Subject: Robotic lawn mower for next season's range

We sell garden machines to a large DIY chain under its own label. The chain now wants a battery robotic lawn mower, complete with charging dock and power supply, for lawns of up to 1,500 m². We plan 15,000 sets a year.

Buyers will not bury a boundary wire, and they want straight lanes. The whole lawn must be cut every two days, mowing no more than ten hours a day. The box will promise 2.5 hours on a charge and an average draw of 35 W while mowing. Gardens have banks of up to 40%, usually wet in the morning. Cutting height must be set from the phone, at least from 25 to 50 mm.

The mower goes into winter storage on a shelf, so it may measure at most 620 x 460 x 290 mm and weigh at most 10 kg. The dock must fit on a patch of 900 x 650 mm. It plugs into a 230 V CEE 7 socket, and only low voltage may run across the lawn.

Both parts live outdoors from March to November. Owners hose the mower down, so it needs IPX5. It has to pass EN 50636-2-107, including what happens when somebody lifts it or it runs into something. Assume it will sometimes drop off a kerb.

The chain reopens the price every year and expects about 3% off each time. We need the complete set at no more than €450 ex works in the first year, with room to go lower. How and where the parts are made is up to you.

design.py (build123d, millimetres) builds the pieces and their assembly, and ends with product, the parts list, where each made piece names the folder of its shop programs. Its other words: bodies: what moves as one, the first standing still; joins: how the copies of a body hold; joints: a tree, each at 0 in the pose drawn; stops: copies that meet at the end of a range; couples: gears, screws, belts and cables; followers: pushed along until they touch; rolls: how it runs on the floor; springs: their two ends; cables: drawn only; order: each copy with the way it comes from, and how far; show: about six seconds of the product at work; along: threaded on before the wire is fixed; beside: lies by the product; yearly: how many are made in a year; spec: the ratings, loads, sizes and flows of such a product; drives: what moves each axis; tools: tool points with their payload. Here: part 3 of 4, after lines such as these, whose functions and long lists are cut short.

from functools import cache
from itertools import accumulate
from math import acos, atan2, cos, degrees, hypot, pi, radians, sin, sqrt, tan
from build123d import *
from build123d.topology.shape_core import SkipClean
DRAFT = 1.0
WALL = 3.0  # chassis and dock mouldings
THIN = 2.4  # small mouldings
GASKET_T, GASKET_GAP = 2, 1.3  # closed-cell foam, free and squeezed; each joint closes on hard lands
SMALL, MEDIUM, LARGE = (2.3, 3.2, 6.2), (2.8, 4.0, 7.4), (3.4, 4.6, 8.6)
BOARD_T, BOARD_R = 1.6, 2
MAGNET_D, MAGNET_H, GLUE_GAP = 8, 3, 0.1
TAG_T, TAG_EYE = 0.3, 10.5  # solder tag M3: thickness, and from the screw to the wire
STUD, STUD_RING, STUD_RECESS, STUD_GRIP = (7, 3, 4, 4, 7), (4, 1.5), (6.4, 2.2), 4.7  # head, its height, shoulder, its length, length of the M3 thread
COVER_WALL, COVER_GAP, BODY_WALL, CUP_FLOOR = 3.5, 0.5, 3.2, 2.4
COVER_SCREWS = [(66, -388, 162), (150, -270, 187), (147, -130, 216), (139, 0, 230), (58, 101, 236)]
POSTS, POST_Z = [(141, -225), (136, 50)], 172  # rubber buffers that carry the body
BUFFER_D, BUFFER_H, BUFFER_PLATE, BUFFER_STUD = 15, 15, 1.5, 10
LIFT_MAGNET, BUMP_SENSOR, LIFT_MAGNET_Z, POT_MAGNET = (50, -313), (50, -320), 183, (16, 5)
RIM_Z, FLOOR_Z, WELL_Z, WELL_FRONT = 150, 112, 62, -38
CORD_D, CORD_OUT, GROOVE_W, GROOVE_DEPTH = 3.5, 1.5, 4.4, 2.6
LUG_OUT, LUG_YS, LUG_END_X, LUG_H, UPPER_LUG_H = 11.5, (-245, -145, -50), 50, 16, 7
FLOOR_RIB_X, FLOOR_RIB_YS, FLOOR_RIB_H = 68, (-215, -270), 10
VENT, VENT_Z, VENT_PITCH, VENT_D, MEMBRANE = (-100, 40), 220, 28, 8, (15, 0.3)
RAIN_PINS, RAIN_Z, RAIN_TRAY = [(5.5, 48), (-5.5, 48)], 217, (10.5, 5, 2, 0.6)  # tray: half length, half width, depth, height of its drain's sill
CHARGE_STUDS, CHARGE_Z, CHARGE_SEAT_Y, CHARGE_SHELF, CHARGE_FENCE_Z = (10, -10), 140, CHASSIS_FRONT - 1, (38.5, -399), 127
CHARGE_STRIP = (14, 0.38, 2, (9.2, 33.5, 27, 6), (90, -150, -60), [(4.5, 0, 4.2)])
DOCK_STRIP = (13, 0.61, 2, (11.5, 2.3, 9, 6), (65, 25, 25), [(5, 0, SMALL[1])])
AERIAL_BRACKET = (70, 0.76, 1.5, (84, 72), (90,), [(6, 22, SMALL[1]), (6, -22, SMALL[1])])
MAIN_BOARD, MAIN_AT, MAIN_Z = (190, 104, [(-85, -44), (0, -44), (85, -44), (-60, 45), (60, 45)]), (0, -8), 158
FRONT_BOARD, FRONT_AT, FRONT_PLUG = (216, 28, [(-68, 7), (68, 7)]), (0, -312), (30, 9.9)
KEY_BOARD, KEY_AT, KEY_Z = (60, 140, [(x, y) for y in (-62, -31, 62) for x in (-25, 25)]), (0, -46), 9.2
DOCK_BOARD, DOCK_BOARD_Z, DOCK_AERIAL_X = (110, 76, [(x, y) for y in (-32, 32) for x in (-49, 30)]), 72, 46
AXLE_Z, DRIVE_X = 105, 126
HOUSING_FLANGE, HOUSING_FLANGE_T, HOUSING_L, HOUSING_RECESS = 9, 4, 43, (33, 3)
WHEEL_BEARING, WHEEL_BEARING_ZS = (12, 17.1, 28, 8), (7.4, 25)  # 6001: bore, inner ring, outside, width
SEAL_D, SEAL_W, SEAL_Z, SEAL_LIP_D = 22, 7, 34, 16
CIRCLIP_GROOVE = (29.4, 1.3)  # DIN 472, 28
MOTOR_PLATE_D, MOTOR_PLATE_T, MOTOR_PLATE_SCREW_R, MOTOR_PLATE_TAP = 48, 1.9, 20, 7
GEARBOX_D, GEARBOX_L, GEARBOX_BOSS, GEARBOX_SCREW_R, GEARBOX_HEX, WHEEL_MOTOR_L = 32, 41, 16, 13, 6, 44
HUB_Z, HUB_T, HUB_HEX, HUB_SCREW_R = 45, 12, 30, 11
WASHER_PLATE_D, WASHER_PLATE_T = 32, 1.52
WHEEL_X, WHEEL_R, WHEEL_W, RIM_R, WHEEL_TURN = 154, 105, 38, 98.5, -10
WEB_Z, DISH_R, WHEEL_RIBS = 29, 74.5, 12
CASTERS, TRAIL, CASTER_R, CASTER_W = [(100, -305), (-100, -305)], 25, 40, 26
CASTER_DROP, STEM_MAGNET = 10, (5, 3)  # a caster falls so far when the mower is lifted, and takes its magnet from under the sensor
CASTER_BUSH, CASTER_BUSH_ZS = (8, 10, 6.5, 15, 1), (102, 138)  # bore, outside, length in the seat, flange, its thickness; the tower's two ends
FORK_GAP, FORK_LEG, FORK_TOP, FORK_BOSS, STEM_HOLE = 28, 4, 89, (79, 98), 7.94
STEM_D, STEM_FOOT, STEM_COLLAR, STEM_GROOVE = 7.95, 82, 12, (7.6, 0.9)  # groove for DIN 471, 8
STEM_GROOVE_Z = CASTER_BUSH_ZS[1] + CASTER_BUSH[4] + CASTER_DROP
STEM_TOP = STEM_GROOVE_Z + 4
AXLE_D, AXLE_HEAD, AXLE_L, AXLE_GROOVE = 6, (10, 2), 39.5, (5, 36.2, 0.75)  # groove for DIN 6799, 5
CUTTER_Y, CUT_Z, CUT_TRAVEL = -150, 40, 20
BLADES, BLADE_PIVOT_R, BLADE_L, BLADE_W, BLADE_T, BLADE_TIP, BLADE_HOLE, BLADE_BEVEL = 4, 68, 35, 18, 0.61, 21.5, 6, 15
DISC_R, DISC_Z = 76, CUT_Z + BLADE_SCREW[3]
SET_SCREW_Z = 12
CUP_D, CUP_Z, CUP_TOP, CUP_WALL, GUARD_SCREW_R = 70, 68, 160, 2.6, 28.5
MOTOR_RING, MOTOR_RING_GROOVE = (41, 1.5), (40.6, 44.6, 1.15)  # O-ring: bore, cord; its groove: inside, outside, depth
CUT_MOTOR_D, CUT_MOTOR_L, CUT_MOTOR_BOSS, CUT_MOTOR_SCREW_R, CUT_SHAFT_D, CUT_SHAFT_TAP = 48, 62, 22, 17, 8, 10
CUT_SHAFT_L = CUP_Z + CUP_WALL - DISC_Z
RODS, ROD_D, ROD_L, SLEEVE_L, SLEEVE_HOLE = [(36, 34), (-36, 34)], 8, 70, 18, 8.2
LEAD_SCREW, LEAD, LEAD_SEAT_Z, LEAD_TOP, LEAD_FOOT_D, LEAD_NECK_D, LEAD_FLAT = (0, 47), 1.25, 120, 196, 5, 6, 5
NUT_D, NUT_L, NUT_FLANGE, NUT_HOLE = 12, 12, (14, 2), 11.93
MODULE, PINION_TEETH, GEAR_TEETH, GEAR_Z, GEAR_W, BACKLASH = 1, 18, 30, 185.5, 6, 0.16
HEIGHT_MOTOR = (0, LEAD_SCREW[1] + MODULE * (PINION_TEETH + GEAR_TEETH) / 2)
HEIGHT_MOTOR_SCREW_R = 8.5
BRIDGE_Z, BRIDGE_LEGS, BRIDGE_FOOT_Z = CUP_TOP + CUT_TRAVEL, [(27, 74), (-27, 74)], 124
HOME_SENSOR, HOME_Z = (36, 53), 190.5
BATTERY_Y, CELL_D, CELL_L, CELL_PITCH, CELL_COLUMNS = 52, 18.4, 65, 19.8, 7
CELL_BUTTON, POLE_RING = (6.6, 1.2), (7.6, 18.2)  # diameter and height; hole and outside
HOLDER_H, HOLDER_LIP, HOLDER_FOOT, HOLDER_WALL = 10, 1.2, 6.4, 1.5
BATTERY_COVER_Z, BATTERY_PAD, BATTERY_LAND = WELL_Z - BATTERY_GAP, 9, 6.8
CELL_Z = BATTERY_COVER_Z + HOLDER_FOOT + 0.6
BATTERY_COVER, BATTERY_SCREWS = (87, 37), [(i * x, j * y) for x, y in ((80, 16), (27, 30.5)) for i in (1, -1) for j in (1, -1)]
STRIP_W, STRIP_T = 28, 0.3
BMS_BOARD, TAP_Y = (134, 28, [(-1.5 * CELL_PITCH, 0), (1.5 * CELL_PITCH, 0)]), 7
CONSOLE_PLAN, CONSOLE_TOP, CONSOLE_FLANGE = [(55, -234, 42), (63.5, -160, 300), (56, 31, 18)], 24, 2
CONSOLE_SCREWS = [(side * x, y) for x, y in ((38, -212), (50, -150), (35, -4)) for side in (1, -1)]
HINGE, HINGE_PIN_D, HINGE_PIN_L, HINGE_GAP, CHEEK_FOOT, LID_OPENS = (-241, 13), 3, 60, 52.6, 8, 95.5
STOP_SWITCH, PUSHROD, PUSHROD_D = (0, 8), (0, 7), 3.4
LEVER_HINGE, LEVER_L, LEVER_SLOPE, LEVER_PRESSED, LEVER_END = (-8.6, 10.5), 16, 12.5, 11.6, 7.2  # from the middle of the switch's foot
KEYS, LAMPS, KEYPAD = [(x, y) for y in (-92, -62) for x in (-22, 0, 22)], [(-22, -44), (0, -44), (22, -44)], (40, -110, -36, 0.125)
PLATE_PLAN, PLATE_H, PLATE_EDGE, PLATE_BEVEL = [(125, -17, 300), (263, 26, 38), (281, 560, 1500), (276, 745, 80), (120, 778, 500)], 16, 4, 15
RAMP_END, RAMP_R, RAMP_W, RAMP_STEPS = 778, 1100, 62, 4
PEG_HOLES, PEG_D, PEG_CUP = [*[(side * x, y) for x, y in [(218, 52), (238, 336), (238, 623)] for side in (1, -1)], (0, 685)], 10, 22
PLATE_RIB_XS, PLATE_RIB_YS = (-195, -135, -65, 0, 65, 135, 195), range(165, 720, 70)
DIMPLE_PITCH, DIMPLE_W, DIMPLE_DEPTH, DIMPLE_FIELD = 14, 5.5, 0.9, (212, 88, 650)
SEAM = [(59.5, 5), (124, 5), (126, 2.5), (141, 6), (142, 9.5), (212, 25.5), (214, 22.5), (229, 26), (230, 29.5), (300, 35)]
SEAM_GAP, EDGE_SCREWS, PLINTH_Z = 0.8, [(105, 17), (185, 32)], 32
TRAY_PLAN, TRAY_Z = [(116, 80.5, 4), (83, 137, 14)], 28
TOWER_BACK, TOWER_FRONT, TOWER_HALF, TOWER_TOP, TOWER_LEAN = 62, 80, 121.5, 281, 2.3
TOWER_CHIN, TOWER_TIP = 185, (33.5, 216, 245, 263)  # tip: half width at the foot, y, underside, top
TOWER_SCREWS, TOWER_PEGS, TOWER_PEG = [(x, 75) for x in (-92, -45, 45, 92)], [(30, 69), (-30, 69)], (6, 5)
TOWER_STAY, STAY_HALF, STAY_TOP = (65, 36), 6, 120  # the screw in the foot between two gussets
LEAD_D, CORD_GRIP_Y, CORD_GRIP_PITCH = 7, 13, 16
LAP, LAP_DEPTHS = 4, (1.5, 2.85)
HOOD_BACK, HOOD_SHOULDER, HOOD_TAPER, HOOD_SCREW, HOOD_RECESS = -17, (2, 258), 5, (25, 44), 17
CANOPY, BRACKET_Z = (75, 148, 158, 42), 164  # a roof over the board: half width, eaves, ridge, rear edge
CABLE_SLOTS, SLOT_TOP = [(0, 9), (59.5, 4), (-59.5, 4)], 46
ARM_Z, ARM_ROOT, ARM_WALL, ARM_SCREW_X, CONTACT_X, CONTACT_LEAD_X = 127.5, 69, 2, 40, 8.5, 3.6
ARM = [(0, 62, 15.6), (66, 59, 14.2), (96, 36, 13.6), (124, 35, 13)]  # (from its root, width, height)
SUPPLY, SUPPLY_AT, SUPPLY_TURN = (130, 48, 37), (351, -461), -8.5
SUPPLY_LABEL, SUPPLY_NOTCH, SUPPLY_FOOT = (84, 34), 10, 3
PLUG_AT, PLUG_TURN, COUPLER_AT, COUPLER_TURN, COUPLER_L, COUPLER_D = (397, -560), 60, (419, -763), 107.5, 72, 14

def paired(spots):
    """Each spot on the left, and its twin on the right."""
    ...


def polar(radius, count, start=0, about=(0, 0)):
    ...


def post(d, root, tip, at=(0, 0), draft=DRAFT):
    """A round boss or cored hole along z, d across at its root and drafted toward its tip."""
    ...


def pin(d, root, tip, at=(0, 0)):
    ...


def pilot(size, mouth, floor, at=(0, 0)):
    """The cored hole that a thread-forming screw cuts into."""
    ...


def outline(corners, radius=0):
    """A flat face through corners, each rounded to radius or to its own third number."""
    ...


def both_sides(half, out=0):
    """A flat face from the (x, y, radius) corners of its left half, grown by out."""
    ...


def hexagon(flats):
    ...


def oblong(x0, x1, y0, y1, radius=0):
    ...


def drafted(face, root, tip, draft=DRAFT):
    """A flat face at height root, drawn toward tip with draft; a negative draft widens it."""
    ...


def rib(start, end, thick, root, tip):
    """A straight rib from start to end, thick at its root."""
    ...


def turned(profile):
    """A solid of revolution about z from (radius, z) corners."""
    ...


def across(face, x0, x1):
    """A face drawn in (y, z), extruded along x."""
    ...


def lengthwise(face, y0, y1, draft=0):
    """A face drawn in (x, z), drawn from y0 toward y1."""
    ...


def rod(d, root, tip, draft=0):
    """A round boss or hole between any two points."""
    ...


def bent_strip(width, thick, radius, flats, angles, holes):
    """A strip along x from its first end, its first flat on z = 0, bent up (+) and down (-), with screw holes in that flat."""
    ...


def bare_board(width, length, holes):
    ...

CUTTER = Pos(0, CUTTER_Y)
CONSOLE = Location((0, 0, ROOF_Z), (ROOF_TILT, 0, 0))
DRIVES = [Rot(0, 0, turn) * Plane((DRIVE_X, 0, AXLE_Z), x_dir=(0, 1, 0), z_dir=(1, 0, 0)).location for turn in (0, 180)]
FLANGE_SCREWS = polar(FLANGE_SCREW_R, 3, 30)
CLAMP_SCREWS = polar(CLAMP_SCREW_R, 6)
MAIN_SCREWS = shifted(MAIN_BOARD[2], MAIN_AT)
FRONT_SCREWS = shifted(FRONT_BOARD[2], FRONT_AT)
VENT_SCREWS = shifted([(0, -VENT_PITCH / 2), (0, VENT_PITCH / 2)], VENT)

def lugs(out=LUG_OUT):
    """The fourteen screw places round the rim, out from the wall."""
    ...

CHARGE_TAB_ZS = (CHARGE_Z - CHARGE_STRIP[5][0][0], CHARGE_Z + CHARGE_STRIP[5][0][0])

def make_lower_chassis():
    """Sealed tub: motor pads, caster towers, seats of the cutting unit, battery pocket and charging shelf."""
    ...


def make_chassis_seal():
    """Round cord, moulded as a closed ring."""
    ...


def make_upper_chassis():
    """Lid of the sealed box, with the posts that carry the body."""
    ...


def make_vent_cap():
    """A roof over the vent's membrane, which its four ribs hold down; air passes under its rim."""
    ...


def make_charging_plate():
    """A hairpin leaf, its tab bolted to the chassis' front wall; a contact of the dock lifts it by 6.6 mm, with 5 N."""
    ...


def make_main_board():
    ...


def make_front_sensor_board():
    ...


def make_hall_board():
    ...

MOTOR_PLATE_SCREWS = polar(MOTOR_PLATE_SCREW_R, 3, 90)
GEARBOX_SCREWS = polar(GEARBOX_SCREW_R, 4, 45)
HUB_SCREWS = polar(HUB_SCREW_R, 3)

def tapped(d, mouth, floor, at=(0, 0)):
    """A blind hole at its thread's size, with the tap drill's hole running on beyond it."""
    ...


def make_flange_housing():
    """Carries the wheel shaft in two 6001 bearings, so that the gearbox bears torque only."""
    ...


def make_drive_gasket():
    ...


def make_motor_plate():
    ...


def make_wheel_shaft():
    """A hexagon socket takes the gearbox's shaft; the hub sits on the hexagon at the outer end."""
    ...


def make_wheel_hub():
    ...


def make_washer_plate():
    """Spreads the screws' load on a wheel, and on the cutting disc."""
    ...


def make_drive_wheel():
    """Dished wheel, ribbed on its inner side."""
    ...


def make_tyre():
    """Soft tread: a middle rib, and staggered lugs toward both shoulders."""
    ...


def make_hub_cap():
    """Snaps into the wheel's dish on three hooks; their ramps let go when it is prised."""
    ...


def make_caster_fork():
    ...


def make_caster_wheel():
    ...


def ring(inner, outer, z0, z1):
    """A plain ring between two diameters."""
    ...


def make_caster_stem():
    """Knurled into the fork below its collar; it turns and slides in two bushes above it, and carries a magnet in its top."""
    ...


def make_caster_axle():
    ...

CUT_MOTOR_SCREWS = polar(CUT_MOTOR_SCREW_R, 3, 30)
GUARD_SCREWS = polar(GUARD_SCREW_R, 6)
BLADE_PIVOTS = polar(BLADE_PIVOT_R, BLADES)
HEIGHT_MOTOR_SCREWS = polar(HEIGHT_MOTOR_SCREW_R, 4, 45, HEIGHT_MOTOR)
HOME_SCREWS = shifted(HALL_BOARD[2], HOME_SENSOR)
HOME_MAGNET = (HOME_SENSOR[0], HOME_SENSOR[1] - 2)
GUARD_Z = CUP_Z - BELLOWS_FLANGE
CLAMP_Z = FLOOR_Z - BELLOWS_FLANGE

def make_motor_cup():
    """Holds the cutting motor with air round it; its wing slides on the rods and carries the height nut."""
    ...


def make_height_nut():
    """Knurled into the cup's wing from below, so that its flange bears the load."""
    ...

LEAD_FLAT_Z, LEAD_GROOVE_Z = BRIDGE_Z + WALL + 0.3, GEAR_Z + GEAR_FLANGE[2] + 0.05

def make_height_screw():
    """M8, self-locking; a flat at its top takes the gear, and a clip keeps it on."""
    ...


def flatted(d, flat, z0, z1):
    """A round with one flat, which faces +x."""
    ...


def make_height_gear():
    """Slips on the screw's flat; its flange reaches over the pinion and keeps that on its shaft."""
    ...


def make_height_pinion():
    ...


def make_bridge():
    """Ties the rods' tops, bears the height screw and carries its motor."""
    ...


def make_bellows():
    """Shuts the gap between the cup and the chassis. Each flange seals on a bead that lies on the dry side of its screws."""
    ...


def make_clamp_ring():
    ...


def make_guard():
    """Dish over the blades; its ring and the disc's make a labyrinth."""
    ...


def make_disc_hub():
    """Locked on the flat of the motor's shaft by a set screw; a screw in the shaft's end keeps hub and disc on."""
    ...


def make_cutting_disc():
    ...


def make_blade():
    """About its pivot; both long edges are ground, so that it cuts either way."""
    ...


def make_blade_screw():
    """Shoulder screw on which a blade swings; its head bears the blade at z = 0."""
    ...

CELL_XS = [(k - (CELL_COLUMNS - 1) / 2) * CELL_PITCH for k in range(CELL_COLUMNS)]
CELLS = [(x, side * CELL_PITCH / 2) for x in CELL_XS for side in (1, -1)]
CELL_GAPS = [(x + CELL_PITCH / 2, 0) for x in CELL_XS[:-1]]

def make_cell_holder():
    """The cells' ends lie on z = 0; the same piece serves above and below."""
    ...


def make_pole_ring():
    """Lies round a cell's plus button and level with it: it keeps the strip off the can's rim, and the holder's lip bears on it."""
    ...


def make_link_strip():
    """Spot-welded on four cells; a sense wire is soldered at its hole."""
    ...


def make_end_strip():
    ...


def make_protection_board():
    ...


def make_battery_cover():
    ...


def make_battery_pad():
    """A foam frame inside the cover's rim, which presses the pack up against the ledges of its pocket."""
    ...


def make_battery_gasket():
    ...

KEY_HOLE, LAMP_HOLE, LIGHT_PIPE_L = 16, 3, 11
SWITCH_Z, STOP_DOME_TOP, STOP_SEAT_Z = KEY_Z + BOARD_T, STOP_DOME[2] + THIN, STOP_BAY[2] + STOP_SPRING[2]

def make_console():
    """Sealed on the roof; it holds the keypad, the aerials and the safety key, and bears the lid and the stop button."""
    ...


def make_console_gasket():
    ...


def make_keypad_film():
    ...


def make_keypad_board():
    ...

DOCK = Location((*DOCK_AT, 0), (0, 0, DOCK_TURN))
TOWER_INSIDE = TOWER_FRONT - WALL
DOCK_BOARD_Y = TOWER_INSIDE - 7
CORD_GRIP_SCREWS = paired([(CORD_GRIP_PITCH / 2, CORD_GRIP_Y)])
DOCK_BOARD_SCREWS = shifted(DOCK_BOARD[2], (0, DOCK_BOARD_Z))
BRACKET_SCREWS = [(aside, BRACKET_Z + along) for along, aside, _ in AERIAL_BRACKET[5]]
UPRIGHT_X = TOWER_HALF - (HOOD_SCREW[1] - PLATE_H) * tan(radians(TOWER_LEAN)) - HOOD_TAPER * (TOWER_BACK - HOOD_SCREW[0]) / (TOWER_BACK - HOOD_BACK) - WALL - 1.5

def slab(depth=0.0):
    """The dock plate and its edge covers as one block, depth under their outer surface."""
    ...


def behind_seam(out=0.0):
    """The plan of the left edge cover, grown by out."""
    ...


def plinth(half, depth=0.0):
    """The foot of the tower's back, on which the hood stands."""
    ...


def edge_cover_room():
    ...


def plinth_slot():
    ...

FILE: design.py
def dimples():
    half, start, end = DIMPLE_FIELD
    rows = [(start + k * DIMPLE_PITCH, k % 2 / 2) for k in range(int((end - start) / DIMPLE_PITCH) + 1)]
    reach = int(half / DIMPLE_PITCH)
    spots = [((j + shift) * DIMPLE_PITCH, y) for y, shift in rows for j in range(-reach, reach + (shift == 0))]
    return [(x, y) for x, y in spots if (y > TRAY_PLAN[1][1] + 8 or abs(x) > TOWER_HALF + 6) and all(hypot(x - a, y - b) > PEG_CUP / 2 + 6 for a, b in PEG_HOLES)]


def tray(depth=0.0):
    """The rim before the tower's foot."""
    half = [(x, y, r + 6) for x, y, r in TRAY_PLAN]
    rim = drafted(both_sides(half, -depth), PLATE_H - depth, TRAY_Z - depth, 8)
    return rim - drafted(both_sides([(TRAY_PLAN[0][0] - 26 + depth, TOWER_FRONT + 14 - depth, 4), (TRAY_PLAN[1][0] - 9 + depth, TRAY_PLAN[1][1] - 14 + depth, 8)]), PLATE_H - depth, TRAY_Z + 1, -8)


def upright(side, depth=0.0):
    """A hollow post of the plate that takes one screw of the hood."""
    y, z = HOOD_SCREW
    x0, x1 = sorted(side * x for x in (UPRIGHT_X - 0.4 - depth, UPRIGHT_X - 13 + depth))
    return drafted(oblong(x0, x1, y - 7 + depth, y + 7 - depth, 0.5 if depth else 3.5), z + 6 - depth, PLATE_H - 4, -1.2)


def upright_pilot(side):
    return rod(MEDIUM[0] + 0.1, (side * (UPRIGHT_X + 1), *HOOD_SCREW), (side * (UPRIGHT_X - 15), *HOOD_SCREW), 0.55)


def hood_screw_line(d, side, start):
    return rod(d, (side * start, *HOOD_SCREW), (side * (TOWER_HALF + 5), *HOOD_SCREW))


@cache
def dock_plate_blank():
    """The dock plate without its dimples."""
    under, half = PLATE_H - WALL, SEAM[0][0] - SEAM_GAP / 2
    edge_screws = paired(EDGE_SCREWS)
    with BuildPart() as room:
        add([slab(WALL), plinth(half, WALL), tray(WALL), upright(1, WALL + 0.5), upright(-1, WALL + 0.5)])
        add([*[rib((x, 8 if abs(x) == TOWER_STAY[0] else TOWER_BACK - 12), (x, RAMP_END), 2, under, 0) for x in PLATE_RIB_XS], *[rib((-300, y), (300, y), 2, under, 0) for y in (TOWER_BACK - 1, *PLATE_RIB_YS)],
             *[post(PEG_CUP + 2 * THIN, PLATE_H, 0, at, 3) for at in PEG_HOLES], *[post(SMALL[2] + 0.4, under, 6.4, at) for at in edge_screws + CORD_GRIP_SCREWS],
             *[post(MEDIUM[2], under, 3.4, at) for at in paired([TOWER_STAY])]], mode=Mode.SUBTRACT)
    with BuildPart() as plate:
        add([slab(), plinth(half), tray(), upright(1), upright(-1)])
        add(room.part, mode=Mode.SUBTRACT)
        add([edge_cover_room(), edge_cover_room().mirror(Plane.YZ), plinth_slot()], mode=Mode.SUBTRACT)
        add([*[post(PEG_CUP, PLATE_H, WALL + 2, at, 3) for at in PEG_HOLES], *[post(PEG_D, 0, PLATE_H, at, -DRAFT) for at in PEG_HOLES],
             *[post(PEG_CUP - 1, 0, 2, at) for at in PEG_HOLES], *[pilot(SMALL, 6.4, PLATE_H - 1.6, at) for at in edge_screws],
             *[post(MEDIUM[1], under, PLATE_H + 1, at, -DRAFT) for at in TOWER_SCREWS], upright_pilot(1), upright_pilot(-1)], mode=Mode.SUBTRACT)
        add([*[post(TOWER_PEG[0] + 0.3, PLATE_H, under, at) for at in TOWER_PEGS], *[pilot(SMALL, PLATE_H, 8, at) for at in CORD_GRIP_SCREWS],
             *[pilot(MEDIUM, PLATE_H, 5.2, at) for at in paired([TOWER_STAY])]], mode=Mode.SUBTRACT)
    return plate.part


def dimple_cutters():
    """Shallow pyramids, set diagonally and apart."""
    half = DIMPLE_W / 2
    pyramid = Solid.make_wedge(DIMPLE_W, DIMPLE_DEPTH, DIMPLE_W, half, half, half, half).moved(Rot(0, 0, 45) * Pos(-half, -half, PLATE_H) * Rot(-90, 0, 0))
    return [pyramid.moved(Pos(x, y)) for x, y in dimples()]


@cache
def make_dock_plate():
    """Ribbed plate with a ramp, seven peg holes and a field of dimples for grip."""
    blank = dock_plate_blank()
    with SkipClean():
        return blank.cut(*dimple_cutters())


def make_left_edge_cover():
    """Closes the channel along the plate's back edge; two tongues are screwed under the plate."""
    half = TOWER_HALF - HOOD_TAPER + 1
    with BuildPart() as room:
        add([slab(THIN), plinth(half, THIN)])
        add(drafted(behind_seam(-SEAM_GAP / 2 - 2), 0, PLINTH_Z + 1), mode=Mode.INTERSECT)
    with BuildPart() as cover:
        add([slab(), plinth(half)])
        add(drafted(behind_seam(-SEAM_GAP / 2), 0, PLINTH_Z + 1), mode=Mode.INTERSECT)
        add([rib((x, y - 16), (x, y), 10, 0, THIN) for x, y in EDGE_SCREWS] + [post(12, 0, 6.4, at) for at in EDGE_SCREWS])
        add([room.part, *[post(7.4, 0, 4, at) for at in EDGE_SCREWS], *[post(SMALL[1], 3, 7, at, -DRAFT) for at in EDGE_SCREWS]], mode=Mode.SUBTRACT)
    return cover.part


def make_right_edge_cover():
    with BuildPart() as cover:
        add(mirror(make_left_edge_cover(), Plane.YZ, mode=Mode.PRIVATE))
    return cover.part


def flanked(side_view, plan, depth):
    """A side view cut to a plan whose flanks lean in, depth under its outer surface. The plan's left corners are those at the foot."""
    block = across(side_view, -150, 150)
    for (x0, y0), (x1, y1) in zip(plan, plan[1:]):
        inward = Vector(x1 - x0, y1 - y0, 0).cross(Vector(-tan(radians(TOWER_LEAN)), 0, 1)).normalized() * -1
        for side in (1, -1):
            way = Vector(side * inward.X, inward.Y, inward.Z)
            block = block.split(Plane(Vector(side * x0, y0, PLATE_H) + way * depth, z_dir=way), Keep.TOP)
    return block


def grown(corners, by):
    return Face(outline(corners).outer_wire().offset_2d(by, Kind.INTERSECTION)) if by else outline(corners)


def tower_block(depth=0.0, back=TOWER_BACK):
    """The tower from y = back forward, depth under its outer surface."""
    half, tip, low, high = TOWER_TIP
    start = TOWER_BACK - 12
    side = [(start, PLATE_H - depth / 5), (TOWER_FRONT, PLATE_H), (TOWER_FRONT, TOWER_CHIN), (tip, low), (tip, high), (start, TOWER_TOP + 1.4)]
    with BuildPart() as block:
        add(flanked(grown(side, -depth), [(TOWER_HALF, TOWER_BACK), (TOWER_HALF - 0.4, TOWER_FRONT - 9), (half, tip)], depth))
        sole, rear = block.faces().sort_by(Axis.Z)[0], block.faces().sort_by(Axis.Y)[0]
        chin = block.edges().filter_by(Axis.X).sort_by_distance((0, TOWER_FRONT, TOWER_CHIN))[0]
        fillet(chin, 20 + depth)
        fillet([e for e in block.edges() if (e @ 0.5).Z > sole.center().Z + 1 and (e @ 0.5).Y > rear.center().Y + 1 and (abs((e @ 0.5).X) > 1 or (e @ 0.5).Y > tip - 9)
                and not (abs((e % 0.5).Z) > 0.99 and (e @ 0.5).Y < TOWER_FRONT - 7)], 5 - depth)
        split(bisect_by=Plane((0, back, 0), z_dir=(0, 1, 0)))
    return block.part


def lips(play=0.0):
    """The tower's two lips inside the hood; with play, the hood's rebates that slide down over them."""
    x = lambda z, depth: TOWER_HALF - (z - PLATE_H) * tan(radians(TOWER_LEAN)) - depth
    low, high, (outer, inner) = 0 if play else PLATE_H + 2, TOWER_TOP - 14 + play, LAP_DEPTHS
    corners = [(x(z, depth), z) for z, depth in ((low, inner + 5 * play), (low, outer - play), (high, outer - play), (high, inner + 5 * play))]
    lip = lengthwise(outline(corners), TOWER_BACK, TOWER_BACK - LAP - play, DRAFT)
    return [lip, lip.mirror(Plane.YZ)]


def arm_face(width, height, grow=0.0):
    return oblong(-width / 2 - grow, width / 2 + grow, -height / 2 - grow, height / 2 + grow, 4 + grow)


def stay(x):
    """Two gussets behind the tower's wall and the foot between them, which take the push of a docking mower."""
    root, tip = TOWER_INSIDE + 1, TOWER_STAY[1] - 6
    side = across(outline([(root, PLATE_H), (root, STAY_TOP), (tip, PLATE_H + 8), (tip, PLATE_H)]), -100, 100)
    gussets = [lengthwise(oblong(x + way * STAY_HALF - 1.25, x + way * STAY_HALF + 1.25, 0, STAY_TOP + 9), root, tip, 0.55) & side for way in (1, -1)]
    return [*gussets, across(outline([(root, PLATE_H), (root, PLATE_H + WALL + 0.4), (tip, PLATE_H + WALL - 0.07), (tip, PLATE_H)]), x - STAY_HALF, x + STAY_HALF)]


def stay_holes():
    return [post(MEDIUM[1] + 0.1, PLATE_H, PLATE_H + WALL, at) for at in paired([TOWER_STAY])]


def canopy():
    """Sheds what drips through the hood's seam to both sides of the board and its plugs."""
    half, eaves, ridge, rear = CANOPY
    return lengthwise(outline([(-half, eaves), (-half, eaves - 2.2), (0, ridge - 2.2), (half, eaves - 2.2), (half, eaves), (0, ridge)]), TOWER_INSIDE + 1, rear, 0.55)

@cache
def make_tower():
    """Front of the tower, with the head that overhangs the mower's nose and holds the reference station's aerial."""
    along_y = lambda d, x, z, y0, y1, draft: rod(d, (x, y0, z), (x, y1, z), draft)
    bosses = [*[(MEDIUM, side * ARM_SCREW_X, ARM_Z, ARM_ROOT) for side in (1, -1)], *[(SMALL, x, z, DOCK_BOARD_Y) for x, z in DOCK_BOARD_SCREWS + BRACKET_SCREWS]]
    with BuildPart() as tower:
        add(tower_block())
        add(tower_block(WALL, TOWER_BACK - 1), mode=Mode.SUBTRACT)
        add([*lips(), canopy(), *[post(TOWER_PEG[0], PLATE_H, PLATE_H - TOWER_PEG[1], at) for at in TOWER_PEGS]])
        add([along_y(size[2], x, z, TOWER_INSIDE + 1, tip, DRAFT) for size, x, z, tip in bosses])
        add([lengthwise(oblong(x - 3.6, x + 3.6, PLATE_H + 1, PLATE_H + 13, 2), TOWER_INSIDE + 1, y - 3.6, DRAFT) for x, y in TOWER_SCREWS])
        add([*stay(TOWER_STAY[0]), *stay(-TOWER_STAY[0]), lengthwise(arm_face(*ARM[0][1:], 0.4 + THIN).moved(Pos(0, ARM_Z)), TOWER_INSIDE + 1, ARM_ROOT, DRAFT)])
        add([along_y(size[0], x, z, tip, TOWER_FRONT - 1.6, 0.55) for size, x, z, tip in bosses] + [pilot(MEDIUM, PLATE_H, PLATE_H + 11, at) for at in TOWER_SCREWS], mode=Mode.SUBTRACT)
        add([lengthwise(arm_face(*ARM[0][1:], 0.1).moved(Pos(0, ARM_Z)), TOWER_FRONT + 1, ARM_ROOT - 1, -0.6), *stay_holes()], mode=Mode.SUBTRACT)
    return tower.part


def hood_block(depth=0.0):
    (y, z), end = HOOD_SHOULDER, TOWER_BACK + 12
    lean, slope = (y - HOOD_BACK) / (z - PLINTH_Z), (TOWER_TOP - z) / (TOWER_BACK - y)
    side = [(HOOD_BACK - lean * PLINTH_Z, 0), (end, 0), (end, TOWER_TOP + 12 * slope), (y, z)]
    with BuildPart() as block:
        add(flanked(grown(side, -depth), [(TOWER_HALF - HOOD_TAPER, HOOD_BACK), (TOWER_HALF, TOWER_BACK)], depth))
        fillet([e for e in block.edges() if (e @ 0.5).Z > 10 and (e @ 0.5).Y < TOWER_BACK], 5 - depth)
        split(bisect_by=Plane((0, TOWER_BACK, 0), z_dir=(0, -1, 0)))
    return block.part


def under_hood():
    """All that lies under the hood's lower edge, with its three cable slots."""
    step, foot = SEAM[0][1] + 0.6, PLATE_H + 0.2
    below = across(outline([(-60, -20), (-60, PLINTH_Z), (step - 0.5, PLINTH_Z), (step, foot), (TOWER_BACK + 40, foot), (TOWER_BACK + 40, -20)]), -170, 170)
    return below.fuse(*[drafted(oblong(x - w / 2, x + w / 2, -60, HOOD_BACK + 12), PLINTH_Z, SLOT_TOP) for x, w in CABLE_SLOTS])


@cache
def make_hood():
    """Back of the tower; one screw at each side holds it."""
    (y, z), pad = HOOD_SCREW, HOOD_RECESS / 2 + 2.5
    with BuildPart() as room:
        add(hood_block(WALL))
        add([hood_block(1) & lengthwise(oblong(*sorted(side * x for x in (UPRIGHT_X, 130)), z - pad, z + pad), HOOD_BACK, y + pad, 0.6).moved(Pos(-side * 0.45, 0, 0)) for side in (1, -1)], mode=Mode.SUBTRACT)
    with BuildPart() as hood:
        add(hood_block())
        add([room.part, under_hood(), *lips(0.2)], mode=Mode.SUBTRACT)
        add([hood_screw_line(d, side, start) for side in (1, -1) for d, start in ((MEDIUM[1], UPRIGHT_X - 1), (HOOD_RECESS, UPRIGHT_X + 1.6))], mode=Mode.SUBTRACT)
    return hood.part


def make_contact_arm():
    """Along z from its flange; +y is down in the dock. It enters the mower's nose window."""
    length = ARM[-1][0]
    shell = lambda grow, sections: Solid.make_loft([arm_face(w, h, grow).outer_wire().moved(Pos(0, 0, z)) for z, w, h in sections], True)
    with BuildPart() as arm:
        add([shell(0, ARM), drafted(oblong(-ARM_SCREW_X - 7, ARM_SCREW_X + 7, -12, 12, 5), 0, -THIN)])
        add(shell(-ARM_WALL, [(-THIN, *ARM[0][1:]), *[(z - 1, w, h) for z, w, h in ARM[1:-1]], (length - THIN, *ARM[-1][1:])]), mode=Mode.SUBTRACT)
        add([post(SMALL[2] - 0.4, length - 1, length - 9.5, (side * CONTACT_X, 0)) for side in (1, -1)])
        for side in (1, -1):
            add([pilot(SMALL, length, length - 8, (side * CONTACT_X, 0)), post(2.6, length + 1, length - 4, (side * CONTACT_LEAD_X, 0)),
                 post(MEDIUM[1], 0, -4, (side * ARM_SCREW_X, 0), -DRAFT)], mode=Mode.SUBTRACT)
    return arm.part


def make_dock_contact():
    """Screwed to the arm's tip; it bends back over the arm as a ramp and a crown."""
    return bent_strip(*DOCK_STRIP)


def make_aerial_bracket():
    """Reaches up into the tower's head; its level flat is the ground plane of the reference aerial."""
    return bent_strip(*AERIAL_BRACKET)


def make_dock_board():
    return bare_board(*DOCK_BOARD)


# ======== Standard parts and bought units


def make_tapping_screw(d, length):
    head, high = {2.9: (5.5, 2.4), 3.5: (6.6, 2.9), 4.2: (8, 3.5)}[d]
    with BuildPart() as screw:
        add(turned([(0, -length), (0.1 * d, -length), (d / 2, 0.8 * d - length), (d / 2, 0), (head / 2, 0), (head / 2, 0.55 * high), (0.33 * head, high), (0, high)]))
        with Locations((0, 0, high)):
            Box(0.5 * head, 0.12 * head, high, mode=Mode.SUBTRACT)
            Box(0.12 * head, 0.5 * head, high, mode=Mode.SUBTRACT)
    return screw.part


def make_button_screw(d, length):
    head, high, key = {2.5: (4.7, 1.4, 1.5), 3: (5.7, 1.65, 2), 4: (7.6, 2.2, 2.5), 5: (9.5, 2.75, 3)}[d]
    with BuildPart() as screw:
        add(turned([(0, -length), (0.38 * d, -length), (d / 2, 0.12 * d - length), (d / 2, 0), (head / 2, 0), (head / 2, 0.15 * high), (0.45 * head, 0.42 * high), (0.22 * head, high), (0, high)]))
        add(drafted(hexagon(key), high, 0.35 * high, 0), mode=Mode.SUBTRACT)
    return screw.part


def make_shoulder_screw():
    head, high, shoulder, step, length = STUD
    with BuildPart() as screw:
        add(turned([(0, -step - length), (1.15, -step - length), (1.5, 0.35 - step - length), (1.5, -step), (shoulder / 2 - 0.3, -step), (shoulder / 2, 0.3 - step), (shoulder / 2, 0),
                    (head / 2, 0), (head / 2, high - 0.4), (head / 2 - 0.4, high), (0, high)]))
        add(drafted(hexagon(2), high, 1, 0), mode=Mode.SUBTRACT)
    return screw.part


def make_set_screw():
    with BuildPart() as screw:
        add(turned([(0, -5), (1.55, -5), (2, -4.5), (2, 0), (0, 0)]))
        add(drafted(hexagon(2), 0, -2, 0), mode=Mode.SUBTRACT)
    return screw.part


def make_dowel(d, length):
    return turned([(0, 0), (0.4 * d, 0), (d / 2, 0.1 * d), (d / 2, length - 0.1 * d), (0.4 * d, length), (0, length)])


def make_hinge_pin(length, start):
    """Its straight knurl, from start on, bites into one lug of the console."""
    with BuildPart() as knurled:
        add(make_dowel(HINGE_PIN_D, length))
        add([pin(0.3, start, start + 3.8, at) for at in polar(HINGE_PIN_D / 2 - 0.05, 12)])
    return knurled.part


def make_lock_nut(d):
    flats, hexagon_high, high = {3: (5.5, 2.4, 4), 4: (7, 3.2, 5)}[d]
    with BuildPart() as nut:
        add([drafted(hexagon(flats), 0, hexagon_high, 0), post(0.94 * flats, hexagon_high, high, draft=15)])
        add(pin(d, 0, high), mode=Mode.SUBTRACT)
    return nut.part


def make_solder_tag():
    """Its tail points to +x."""
    with BuildPart() as tag:
        with BuildSketch():
            Circle(2.75)
            SlotCenterPoint((TAG_EYE / 2, 0), (TAG_EYE, 0), 3)
            Circle(SMALL[1] / 2, mode=Mode.SUBTRACT)
            with Locations((TAG_EYE, 0)):
                Circle(0.7, mode=Mode.SUBTRACT)
        extrude(amount=TAG_T)
    return tag.part


def make_o_ring(bore, cord):
    return Solid.make_torus((bore + cord) / 2, cord / 2)


def make_caster_bush():
    """Its flange lies on z = 0."""
    bore, outside, length, flange, thick = CASTER_BUSH
    return turned([(bore / 2, -length), (outside / 2 - 0.45, -length), (outside / 2, 0.8 - length), (outside / 2, 0), (flange / 2, 0), (flange / 2, thick), (bore / 2 + 0.3, thick), (bore / 2, thick - 0.3)])


def make_caster_cap():
    """A soft cap, stretched over the tower: water that passes the bushes stays outside the chassis."""
    return turned([(8, 0), (9.5, 0), (9.5, 31, 2.5), (0, 31), (0, 29.5), (8, 29.5, 1)])


def make_cord_grip():
    """A saddle that two screws draw down on the cord."""
    half, r = CORD_GRIP_PITCH / 2, LEAD_D / 2
    with BuildPart() as grip:
        add(drafted(oblong(-half - 4, half + 4, -4, 4, 3), 0, 2, 0))
        add(lengthwise(outline([(-r - 1.5, 0), (r + 1.5, 0), (r + 1.5, LEAD_D + 1.5, r + 1), (-r - 1.5, LEAD_D + 1.5, r + 1)]), -4, 4))
        add(lengthwise(outline([(-r, 0), (r, 0), (r, LEAD_D - 0.8, r - 0.5), (-r, LEAD_D - 0.8, r - 0.5)]), -5, 5), mode=Mode.SUBTRACT)
        add([pin(SMALL[1], 0, 2, (x, 0)) for x in (half, -half)], mode=Mode.SUBTRACT)
    return grip.part


def make_inner_ring(bore, inner, outside, width):
    return ring(bore, inner, 0, width)


def make_outer_ring(bore, inner, outside, width):
    r = outside / 2
    return turned([(inner / 2 + 0.25, 0), (r - 0.3, 0), (r, 0.3), (r, width - 0.3), (r - 0.3, width), (inner / 2 + 0.25, width)])


def make_shaft_seal():
    """Its open side lies at z = SEAL_W."""
    r, outside = WHEEL_BEARING[0] / 2, SEAL_D / 2
    return turned([(outside - 0.35, 0), (outside, 0.7), (outside, SEAL_W - 0.7), (outside - 0.35, SEAL_W), (outside - 1.3, SEAL_W), (outside - 1.4, 2), (r + 2.1, 2),
                   (r + 2.6, 5.6), (r + 1.6, 6.6), (r, 5), (r + 1.45, 2), (r + 1.55, 0)])


def make_bore_circlip():
    r = CIRCLIP_GROOVE[0] / 2
    with BuildPart() as clip:
        with BuildSketch():
            Circle(r)
            with Locations((0, -0.6)):
                Circle(r - 2.3, mode=Mode.SUBTRACT)
            with Locations((0, 3.2 - r)):
                Rectangle(13, 3.6)
            Circle(r, mode=Mode.INTERSECT)
            with Locations((0, -r)):
                Rectangle(5.4, 14, mode=Mode.SUBTRACT)
            with Locations((4.7, 3.8 - r), (-4.7, 3.8 - r)):
                Circle(1, mode=Mode.SUBTRACT)
        extrude(amount=1.2)
    return clip.part


def make_shaft_circlip():
    r = STEM_GROOVE[0] / 2
    with BuildPart() as clip:
        with BuildSketch():
            with Locations((0, 0.3)):
                Circle(r + 1.2)
            with Locations((0, -r - 0.8)):
                Rectangle(6.6, 3.6)
            Circle(r, mode=Mode.SUBTRACT)
            with Locations((0, -r)):
                Rectangle(1.8, 7, mode=Mode.SUBTRACT)
            with Locations((2.1, -r - 1.5), (-2.1, -r - 1.5)):
                Circle(0.6, mode=Mode.SUBTRACT)
        extrude(amount=0.8)
    return clip.part


def make_e_clip():
    with BuildPart() as clip:
        with BuildSketch():
            Circle(5.5)
            Circle(AXLE_GROOVE[0] / 2, mode=Mode.SUBTRACT)
            with Locations((4, 0)):
                Rectangle(8, 4.1, mode=Mode.SUBTRACT)
        extrude(amount=0.7)
    return clip.part


def make_buffer_plate():
    return turned([(0, -BUFFER_STUD), (1.5, -BUFFER_STUD), (2, 0.5 - BUFFER_STUD), (2, 0), (BUFFER_D / 2 - 0.3, 0), (BUFFER_D / 2 - 0.3, BUFFER_PLATE), (0, BUFFER_PLATE)])


def make_buffer_rubber():
    return pin(BUFFER_D, BUFFER_PLATE, BUFFER_H - BUFFER_PLATE)


def make_cell():
    r, button, shoulder = CELL_D / 2, CELL_BUTTON[0] / 2, CELL_L - CELL_BUTTON[1]
    return turned([(0, 0), (r - 0.4, 0), (r, 0.5), (r, shoulder - 0.5), (r - 0.4, shoulder), (button, shoulder), (button, CELL_L), (0, CELL_L)])


def motor_case(steps, boss, shaft, screws, thread, deep):
    """A motor's outside from its mounting face at z = 0 backward; steps are (diameter, length)."""
    with BuildPart() as case:
        ends = [0, *accumulate(-length for _, length in steps)]
        add([turned([(0, z0), (d / 2 - 0.4, z0), (d / 2, z0 - 0.4), (d / 2, z1 + 0.4), (d / 2 - 0.4, z1), (0, z1)]) for (d, _), z0, z1 in zip(steps, ends, ends[1:])] + [pin(boss, 0, 2)])
        add([pin(shaft + 0.1, -12, 2), pin(shaft + 3.1, -12.05, -8.95), *[pin(thread, 0, -deep, at) for at in screws]], mode=Mode.SUBTRACT)
    return case.part


def motor_shaft(d, end):
    """A motor's output shaft as far as end, with the collar that keeps it in its case."""
    return turned([(0, -12), (d / 2 + 1.5, -12), (d / 2 + 1.5, -9), (d / 2, -9), (d / 2, end), (0, end)])


def make_wheel_gearmotor():
    return motor_case([(GEARBOX_D, GEARBOX_L), (GEARBOX_D, WHEEL_MOTOR_L - 6), (GEARBOX_D - 4, 6)], GEARBOX_BOSS, 7, GEARBOX_SCREWS, 3, 6)


def make_wheel_gearmotor_shaft():
    with BuildPart() as shaft:
        add([motor_shaft(7, 3), drafted(hexagon(GEARBOX_HEX), 3, 15, 0)])
    return shaft.part


def make_cutting_motor():
    return motor_case([(CUT_MOTOR_D, 8), (CUT_MOTOR_D - 1, CUT_MOTOR_L - 16), (CUT_MOTOR_D, 8)], CUT_MOTOR_BOSS, CUT_SHAFT_D, CUT_MOTOR_SCREWS, 4, 8)


def make_cutting_motor_shaft():
    with BuildPart() as shaft:
        add([motor_shaft(CUT_SHAFT_D, 8), flatted(CUT_SHAFT_D, CUT_SHAFT_D - 0.5, 8, CUT_SHAFT_L)])
        add(tapped(4, CUT_SHAFT_L, CUT_SHAFT_L - CUT_SHAFT_TAP), mode=Mode.SUBTRACT)
    return shaft.part


def make_height_gearmotor():
    return motor_case([(22, 21.7), (21.9, 32)], 12, 4, polar(HEIGHT_MOTOR_SCREW_R, 4, 45), 2.5, 4)


def make_height_gearmotor_shaft():
    with BuildPart() as shaft:
        add([motor_shaft(4, 4), flatted(4, 3.5, 4, 12)])
    return shaft.part


SWITCH_PINS = (-8, 0.8, 8)  # from the middle of the case


def lever_hinge(d, width):
    x, z = LEVER_HINGE
    return rod(d, (x, -width / 2, z), (x, width / 2, z))


def make_microswitch():
    """Stands on z = 0."""
    with BuildPart() as case:
        with Locations((0, 0, 5.1)):
            Box(19.8, 6.4, 10.2)
        add([lever_hinge(1.3, 3.8), *[rod(2.35, (x, -4, 2.9), (x, 4, 2.9)) for x in (-4.75, 4.75)]], mode=Mode.SUBTRACT)
    return case.part


def make_microswitch_lever():
    x, z = LEVER_HINGE
    with BuildPart() as lever:
        add(lever_hinge(1.2, 3.6))
        with Locations(Location((x, 0, z), (0, -LEVER_SLOPE, 0))):
            Box(LEVER_L, 3.6, 0.3, align=(Align.MIN, Align.CENTER, Align.CENTER))
    return lever.part


def make_satellite_aerial():
    with BuildPart() as aerial:
        add([drafted(oblong(-18, 18, -18, 18, 2), 0, 4, 0), drafted(oblong(-12.5, 12.5, -12.5, 12.5, 2), 4, 8, 0)])
    return aerial.part


def make_modem_aerial():
    return drafted(oblong(-35, 35, -7.5, 7.5, 1), 0, 0.5, 0)


def make_power_supply():
    """Two shells with a seam round their middle, a sunk panel for the label, and a notch with a screw foot at two corners."""
    length, width, height = SUPPLY
    corners = [(side * (length / 2 - SUPPLY_NOTCH / 2), side * (width / 2 - SUPPLY_NOTCH / 2)) for side in (1, -1)]
    with BuildPart() as supply:
        Box(length, width, height, align=(Align.CENTER, Align.CENTER, Align.MIN))
        fillet(supply.edges().filter_by(Axis.X).group_by(Axis.Z)[-1], 5)
        chamfer(supply.faces().filter_by(Axis.X).edges(), 1)
        with BuildSketch(Plane.XY.offset(height / 2)):
            Rectangle(length + 2, width + 2)
            Rectangle(length - 1.2, width - 1.2, mode=Mode.SUBTRACT)
        extrude(amount=0.4, both=True, mode=Mode.SUBTRACT)
        with BuildSketch(Plane.XY.offset(height)):
            RectangleRounded(*SUPPLY_LABEL, 1.5)
        extrude(amount=-0.3, mode=Mode.SUBTRACT)
        with BuildSketch(Plane.XY.offset(SUPPLY_FOOT)):
            with Locations([(side * length / 2, side * width / 2) for side in (1, -1)]):
                RectangleRounded(2 * SUPPLY_NOTCH, 2 * SUPPLY_NOTCH, 0.6 * SUPPLY_NOTCH)
        extrude(amount=height, mode=Mode.SUBTRACT)
        add([pin(3.6, 0, SUPPLY_FOOT, at) for at in corners] + [rod(18, (side * (length / 2 - 1.5), 0, height / 2), (side * length, 0, height / 2)) for side in (1, -1)], mode=Mode.SUBTRACT)
        add([rod(12, (side * (length / 2 - 1.5), 0, height / 2), (side * (length / 2 + 16), 0, height / 2), 6) for side in (1, -1)])
    return supply.part


def make_mains_plug():
    """CEE 7/17: its face lies on z = 0, and its cord leaves along +z."""
    with BuildPart() as plug:
        with BuildSketch():
            Circle(18.4)
            with Locations((-18.4, 0), (18.4, 0)):
                Rectangle(5, 5.4, mode=Mode.SUBTRACT)
            with Locations((0, 17), (0, -17)):
                Rectangle(7.5, 20, mode=Mode.SUBTRACT)
        extrude(amount=17.5)
        add(pin(38.5, 17.5, 21.5))
        with BuildSketch(Plane.XY.offset(21.5)):
            Circle(19.25)
        with BuildSketch(Plane.XY.offset(38)):
            RectangleRounded(22, 15, 6)
        loft()
        add([pin(8.7, 38, 62), *[pin(12.7 - 0.6 * k, 39 + 4.8 * k, 42 + 4.8 * k) for k in range(5)]])
    return plug.part


def make_plug_pin():
    return turned([(0, 0), (2.4, 0), (2.4, -17.3), (1.2, -19), (0, -19)])


def make_coupler():
    r, half = COUPLER_D / 2, COUPLER_L / 2
    end = [(r - 0.5, 0), (r, 0.5), (r, 9), (r - 1, 10), (r - 1, 22), (r - 2.6, half), (0, half)]
    return turned([*[(x, -z) for x, z in end[:0:-1]], *end])


# ======== Places


def from_above(spots, z, frame=Location()):
    return [frame * Pos(x, y, z) for x, y in spots]


def from_below(spots, z, frame=Location()):
    return [frame * Location((x, y, z), (180, 0, 0)) for x, y in spots]


def pointing(at, way, frame=Location()):
    """A place whose z points that way."""
    return frame * Plane(at, z_dir=way).location


SPINDLES = [DRIVES[0] * Rot(0, 0, WHEEL_TURN), DRIVES[1]]
WHEELS = [frame * Pos(0, 0, WHEEL_X - DRIVE_X) for frame in SPINDLES]
GEARBOXES = [Pos(0, 0, -MOTOR_PLATE_T)]
SWIVELS = [Pos(x, y) for x, y in CASTERS]
CASTER_AXLES = [frame * Location((0, TRAIL, CASTER_R), (0, 90, 0)) for frame in SWIVELS]
AXLE_HEAD_Z = -FORK_GAP / 2 - FORK_LEG
PACK = Pos(0, BATTERY_Y, CELL_Z)
BATTERY_LID = Pos(0, BATTERY_Y, BATTERY_COVER_Z)
PACK_TOP = PACK * Location((0, 0, CELL_L), (0, 180, 0))
CUT_MOTOR = CUTTER * Location((0, 0, CUP_Z + CUP_WALL), (0, 180, 0))
DISC = CUTTER * Pos(0, 0, DISC_Z)
BLADE_PLACES = [CUTTER * Rot(0, 0, 360 * k / BLADES) * Pos(BLADE_PIVOT_R, 0, CUT_Z) for k in range(BLADES)]
SWITCH = CONSOLE * Pos(STOP_SWITCH[0] - LEVER_END, STOP_SWITCH[1], SWITCH_Z)
ARM_PLACE = DOCK * Location((0, ARM_ROOT, ARM_Z), (-90, 0, 0))
ARM_TIP = ARM[-1][0]
PLUG = Location((*PLUG_AT, 19.25), (0, 0, PLUG_TURN)) * Rot(0, -90, 0) * Rot(0, 0, 90)
HOME_PLACE = CUTTER * Pos(*HOME_SENSOR, HOME_Z)
CELL_PLACES = [(PACK_TOP if k // 2 % 2 else PACK) * Pos(-x if k // 2 % 2 else x, y) for k, (x, y) in enumerate(CELLS)]
DOCK_BOARD_PLACE = DOCK * Location((0, DOCK_BOARD_Y, DOCK_BOARD_Z), (90, 0, 0))
BRACKET = DOCK * Plane((0, DOCK_BOARD_Y - AERIAL_BRACKET[1], BRACKET_Z), x_dir=(0, 0, 1), z_dir=(0, 1, 0)).location
REFERENCE_AERIAL = DOCK * Pos(0, DOCK_BOARD_Y + AERIAL_BRACKET[2] + AERIAL_BRACKET[3][1] / 2, BRACKET_Z + AERIAL_BRACKET[3][0] + AERIAL_BRACKET[2] + AERIAL_BRACKET[1])
SUPPLY_PLACE = Location((*SUPPLY_AT, 0), (0, 0, SUPPLY_TURN))
COUPLER = Location((*COUPLER_AT, COUPLER_D / 2), (0, 0, COUPLER_TURN)) * Rot(0, 90, 0)
BUFFERS = from_above(paired(POSTS), POST_Z)
# Each stud's head bears at z = 0, and its tag points to +x
STUDS = [*[Plane((x, CHARGE_SEAT_Y - CHARGE_STRIP[1], CHARGE_Z), x_dir=(x, 0, 0), z_dir=(0, -1, 0)).location for x in CHARGE_STUDS],
         *[Location((x, y, RAIN_Z), (0, 0, 90)) for x, y in RAIN_PINS]]
MAGNET_SEAT_Z = LIFT_MAGNET_Z + POT_MAGNET[1] + CUP_FLOOR


def in_both(frames, places):
    return [frame * place for frame in frames for place in places]


if __name__ == "__main__":
    small_short, small, small_long = (make_tapping_screw(2.9, length) for length in (6.5, 9.5, 13))
    medium_short, medium, medium_long = (make_tapping_screw(3.5, length) for length in (9.5, 13, 16))
    large, large_long, m4_washer = make_tapping_screw(4.2, 16), make_tapping_screw(4.2, 19), ring(4.3, 9, 0, 0.8)
    m3_short, m3, m4_short, m4, m4_long = (make_button_screw(*size) for size in ((3, 6), (3, 8), (4, 8), (4, 10), (4, 12)))
    m2_5, m5 = make_button_screw(2.5, 6), make_button_screw(5, 14)
    washer_plate, magnet, stud, m3_nut = make_washer_plate(), pin(MAGNET_D, 0, MAGNET_H), make_shoulder_screw(), make_lock_nut(3)
    stud_nut = [Location((0, 0, -STUD_GRIP - TAG_T), (180, 0, 0))]
    cover_seats = [(x, y, z - CUP_FLOOR - (THIN if y == COVER_SCREWS[0][1] else 0)) for x, y, z in paired(COVER_SCREWS)]
    plate_top = WEB_Z + WALL + WASHER_PLATE_T
    each = lambda places, piece: [place * piece for place in places]
    assembly = Compound(children=[
        Location() * make_lower_chassis(),  # Lower chassis-1
        Pos(0, 0, RIM_Z - GROOVE_DEPTH + CORD_D / 2) * make_chassis_seal(),  # Chassis seal-1
        Location() * make_upper_chassis(),  # Upper chassis-1
        *each(from_above(lugs(), RIM_Z + UPPER_LUG_H), large_long),  # Chassis screw
        *each([Plane((x, CHARGE_SEAT_Y, CHARGE_TAB_ZS[1]), x_dir=(0, 0, -1), z_dir=(0, -1, 0)).location for x in CHARGE_STUDS], make_charging_plate()),  # Charging plate
        *each(in_both(STUDS, [Pos(0, 0, -STUD_GRIP - TAG_T)]), make_solder_tag()),  # Solder tag
        *each(in_both(STUDS, [Pos(0, 0, -1.3)]), make_o_ring(*STUD_RING)),  # Stud seal
        *each(STUDS[:2], stud),  # Charging screw
        *each(in_both(STUDS[:2], stud_nut), m3_nut),  # Charging nut
        Pos(*MAIN_AT, MAIN_Z) * make_main_board(),  # Main board-1
        *each(from_above(MAIN_SCREWS, MAIN_Z + BOARD_T), small),  # Main board screw
        Pos(*FRONT_AT, MAIN_Z) * make_front_sensor_board(),  # Front sensor board-1
        *each(from_above(FRONT_SCREWS, MAIN_Z + BOARD_T), small),  # Front board screw
        HOME_PLACE * make_hall_board(),  # Hall board-1
        *each(from_above(HOME_SCREWS, HOME_Z + BOARD_T, CUTTER), small),  # Hall board screw
        Pos(*VENT, VENT_Z - 0.6) * pin(MEMBRANE[0], 0, MEMBRANE[1]),  # Vent membrane-1
        Pos(*VENT, VENT_Z) * make_vent_cap(),  # Vent cap-1
        *each(from_above(VENT_SCREWS, VENT_Z + 4.4), small_long),  # Vent screw
        *each(STUDS[2:], stud),  # Rain electrode
        *each(in_both(STUDS[2:], stud_nut), m3_nut),  # Rain nut

        *each(DRIVES, make_flange_housing()),  # Flange housing
        *each(in_both(DRIVES, [Pos(0, 0, HOUSING_FLANGE - GASKET_T)]), make_drive_gasket()),  # Drive gasket
        *each(in_both(DRIVES, from_above(FLANGE_SCREWS, HOUSING_FLANGE + HOUSING_FLANGE_T)), large),  # Flange screw
        *each(in_both(DRIVES, [Pos(0, 0, SEAL_Z)]), make_shaft_seal()),  # Shaft seal
        *each(in_both(DRIVES, [Pos(0, 0, z) for z in WHEEL_BEARING_ZS]), make_outer_ring(*WHEEL_BEARING)),  # Wheel bearing outer ring
        *each(in_both(DRIVES, [Pos(0, 0, z) for z in WHEEL_BEARING_ZS]), make_inner_ring(*WHEEL_BEARING)),  # Wheel bearing inner ring
        *each(in_both(DRIVES, [Pos(0, 0, WHEEL_BEARING_ZS[0] - 1.25)]), make_bore_circlip()),  # Bore circlip
        *each(in_both(DRIVES, GEARBOXES), make_motor_plate()),  # Motor plate
        *each(in_both(DRIVES, from_below(MOTOR_PLATE_SCREWS, -MOTOR_PLATE_T)), m3),  # Motor plate screw
        *each(in_both(DRIVES, GEARBOXES), make_wheel_gearmotor()),  # Wheel gearmotor
        *each(in_both(SPINDLES, GEARBOXES), make_wheel_gearmotor_shaft()),  # Wheel gearmotor shaft
        *each(in_both(DRIVES, from_above(GEARBOX_SCREWS, 0)), m3_short),  # Gearbox screw
        *each(SPINDLES, make_wheel_shaft()),  # Wheel shaft
        *each(in_both(SPINDLES, [Pos(0, 0, HUB_Z)]), make_wheel_hub()),  # Wheel hub
        *each(WHEELS, make_drive_wheel()),  # Drive wheel
        *each(WHEELS, make_tyre()),  # Tyre
        *each([*in_both(WHEELS, [Pos(0, 0, WEB_Z + WALL)]), DISC * Pos(0, 0, -WASHER_PLATE_T)], washer_plate),  # Washer plate
        *each(in_both(WHEELS, from_above(HUB_SCREWS, plate_top)), m4_long),  # Wheel screw
        *each(in_both(WHEELS, [Pos(0, 0, plate_top)]), m5),  # Shaft screw
        *each(WHEELS, make_hub_cap()),  # Hub cap

        *each(in_both(SWIVELS, [Location((0, 0, CASTER_BUSH_ZS[0]), (180, 0, 0)), Pos(0, 0, CASTER_BUSH_ZS[1])]), make_caster_bush()),  # Caster bush
        *each(SWIVELS, make_caster_stem()),  # Caster stem
        *each(from_above(CASTERS, STEM_TOP - STEM_MAGNET[1]), pin(STEM_MAGNET[0], 0, STEM_MAGNET[1])),  # Stem magnet
        *each(from_above(CASTERS, STEM_GROOVE_Z), make_shaft_circlip()),  # Stem circlip
        *each(from_above(CASTERS, FLOOR_Z + WALL + FLOOR_RIB_H), make_caster_cap()),  # Caster cap
        *each(SWIVELS, make_caster_fork()),  # Caster fork
        *each(CASTER_AXLES, make_caster_wheel()),  # Caster wheel
        *each(in_both(CASTER_AXLES, [Pos(0, 0, AXLE_HEAD_Z)]), make_caster_axle()),  # Caster axle
        *each(in_both(CASTER_AXLES, [Pos(0, 0, AXLE_HEAD_Z + AXLE_GROOVE[1] + 0.02)]), make_e_clip()),  # Axle clip

        *each(from_above(RODS, FLOOR_Z + WALL, CUTTER), make_dowel(ROD_D, ROD_L)),  # Guide rod
        CUTTER * make_motor_cup(),  # Motor cup-1
        CUTTER * Pos(*LEAD_SCREW, CUP_TOP - NUT_L) * make_height_nut(),  # Height nut-1
        CUTTER * Pos(*HOME_MAGNET, CUP_TOP - MAGNET_H) * magnet,  # Home magnet-1
        CUTTER * Pos(*LEAD_SCREW) * make_height_screw(),  # Height screw-1
        CUTTER * make_bridge(),  # Bridge-1
        *each(from_above(BRIDGE_LEGS, BRIDGE_FOOT_Z + THIN, CUTTER), medium_short),  # Bridge screw
        CUTTER * Pos(*HEIGHT_MOTOR, BRIDGE_Z) * make_height_gearmotor(),  # Height gearmotor-1
        CUTTER * Pos(*HEIGHT_MOTOR, BRIDGE_Z) * make_height_gearmotor_shaft(),  # Height gearmotor shaft-1
        *each(from_above(HEIGHT_MOTOR_SCREWS, BRIDGE_Z + WALL, CUTTER), m2_5),  # Height motor screw
        CUTTER * Pos(*HEIGHT_MOTOR, GEAR_Z) * make_height_pinion(),  # Height pinion-1
        CUTTER * Pos(*LEAD_SCREW, GEAR_Z) * make_height_gear(),  # Height gear-1
        CUTTER * Pos(*LEAD_SCREW, LEAD_GROOVE_Z + 0.02) * make_e_clip(),  # Gear clip-1
        CUT_MOTOR * Pos(0, 0, MOTOR_RING_GROOVE[2] - MOTOR_RING[1] / 2) * make_o_ring(*MOTOR_RING),  # Motor seal-1
        CUT_MOTOR * make_cutting_motor(),  # Cutting motor-1
        CUT_MOTOR * make_cutting_motor_shaft(),  # Cutting motor shaft-1
        *each(from_below(CUT_MOTOR_SCREWS, CUP_Z, CUTTER), m4_washer),  # Cutting motor washer
        *each(from_below(CUT_MOTOR_SCREWS, CUP_Z - 0.8, CUTTER), m4),  # Cutting motor screw

        CUTTER * make_bellows(),  # Bellows-1
        CUTTER * Pos(0, 0, CLAMP_Z) * make_clamp_ring(),  # Clamp ring-1
        *each(from_below(CLAMP_SCREWS, CLAMP_Z - WALL, CUTTER), small_long),  # Clamp ring screw
        CUTTER * make_guard(),  # Guard-1
        *each(from_below(GUARD_SCREWS, GUARD_Z - WALL, CUTTER), small_long),  # Guard screw
        DISC * Pos(0, 0, WALL) * make_disc_hub(),  # Disc hub-1
        pointing((-CUT_SHAFT_D / 2 - 4.5, 0, WALL + SET_SCREW_Z), (-1, 0, 0), DISC) * make_set_screw(),  # Set screw-1
        DISC * make_cutting_disc(),  # Cutting disc-1
        *each(from_below([*HUB_SCREWS, (0, 0)], -WASHER_PLATE_T, DISC), m4),  # Disc screw
        *each(from_below(BLADE_PIVOTS, 0, DISC), ring(4, 5, -8, 0)),  # Blade insert
        *each(BLADE_PLACES, make_blade()),  # Blade
        *each(BLADE_PLACES, make_blade_screw()),  # Blade screw

        *each([PACK, PACK_TOP], make_cell_holder()),  # Cell holder
        *each(CELL_PLACES, make_cell()),  # Cell
        *each(in_both(CELL_PLACES, [Pos(0, 0, CELL_L - CELL_BUTTON[1])]), make_pole_ring()),  # Pole ring
        *each(in_both([PACK, PACK_TOP], from_above(CELL_GAPS[1::2], -STRIP_T)), make_link_strip()),  # Link strip
        *each(in_both([PACK, PACK_TOP], [Pos(CELL_XS[0], 0, -STRIP_T)]), make_end_strip()),  # End strip
        PACK * Pos(0, 0, CELL_L + HOLDER_FOOT) * make_protection_board(),  # Protection board-1
        *each(from_above(BMS_BOARD[2], CELL_L + HOLDER_FOOT + BOARD_T, PACK), small),  # Protection board screw
        BATTERY_LID * make_battery_gasket(),  # Battery gasket-1
        BATTERY_LID * make_battery_cover(),  # Battery cover-1
        BATTERY_LID * make_battery_pad(),  # Battery pad-1
        *each(from_below(BATTERY_SCREWS, -WALL, BATTERY_LID), medium),  # Battery cover screw

        CONSOLE * Pos(0, 0, GASKET_GAP - GASKET_T) * make_console_gasket(),  # Console gasket-1
        CONSOLE * make_console(),  # Console-1
        *each(from_below(CONSOLE_SCREWS, -WALL, CONSOLE), medium),  # Console screw
        *each(from_above(LAMPS, CONSOLE_TOP, CONSOLE), pin(LAMP_HOLE - GLUE_GAP, 0, -LIGHT_PIPE_L)),  # Light pipe
        CONSOLE * Pos(0, 0, CONSOLE_TOP) * make_keypad_film(),  # Keypad film-1
        CONSOLE * Pos(*KEY_AT, KEY_Z) * make_keypad_board(),  # Keypad board-1
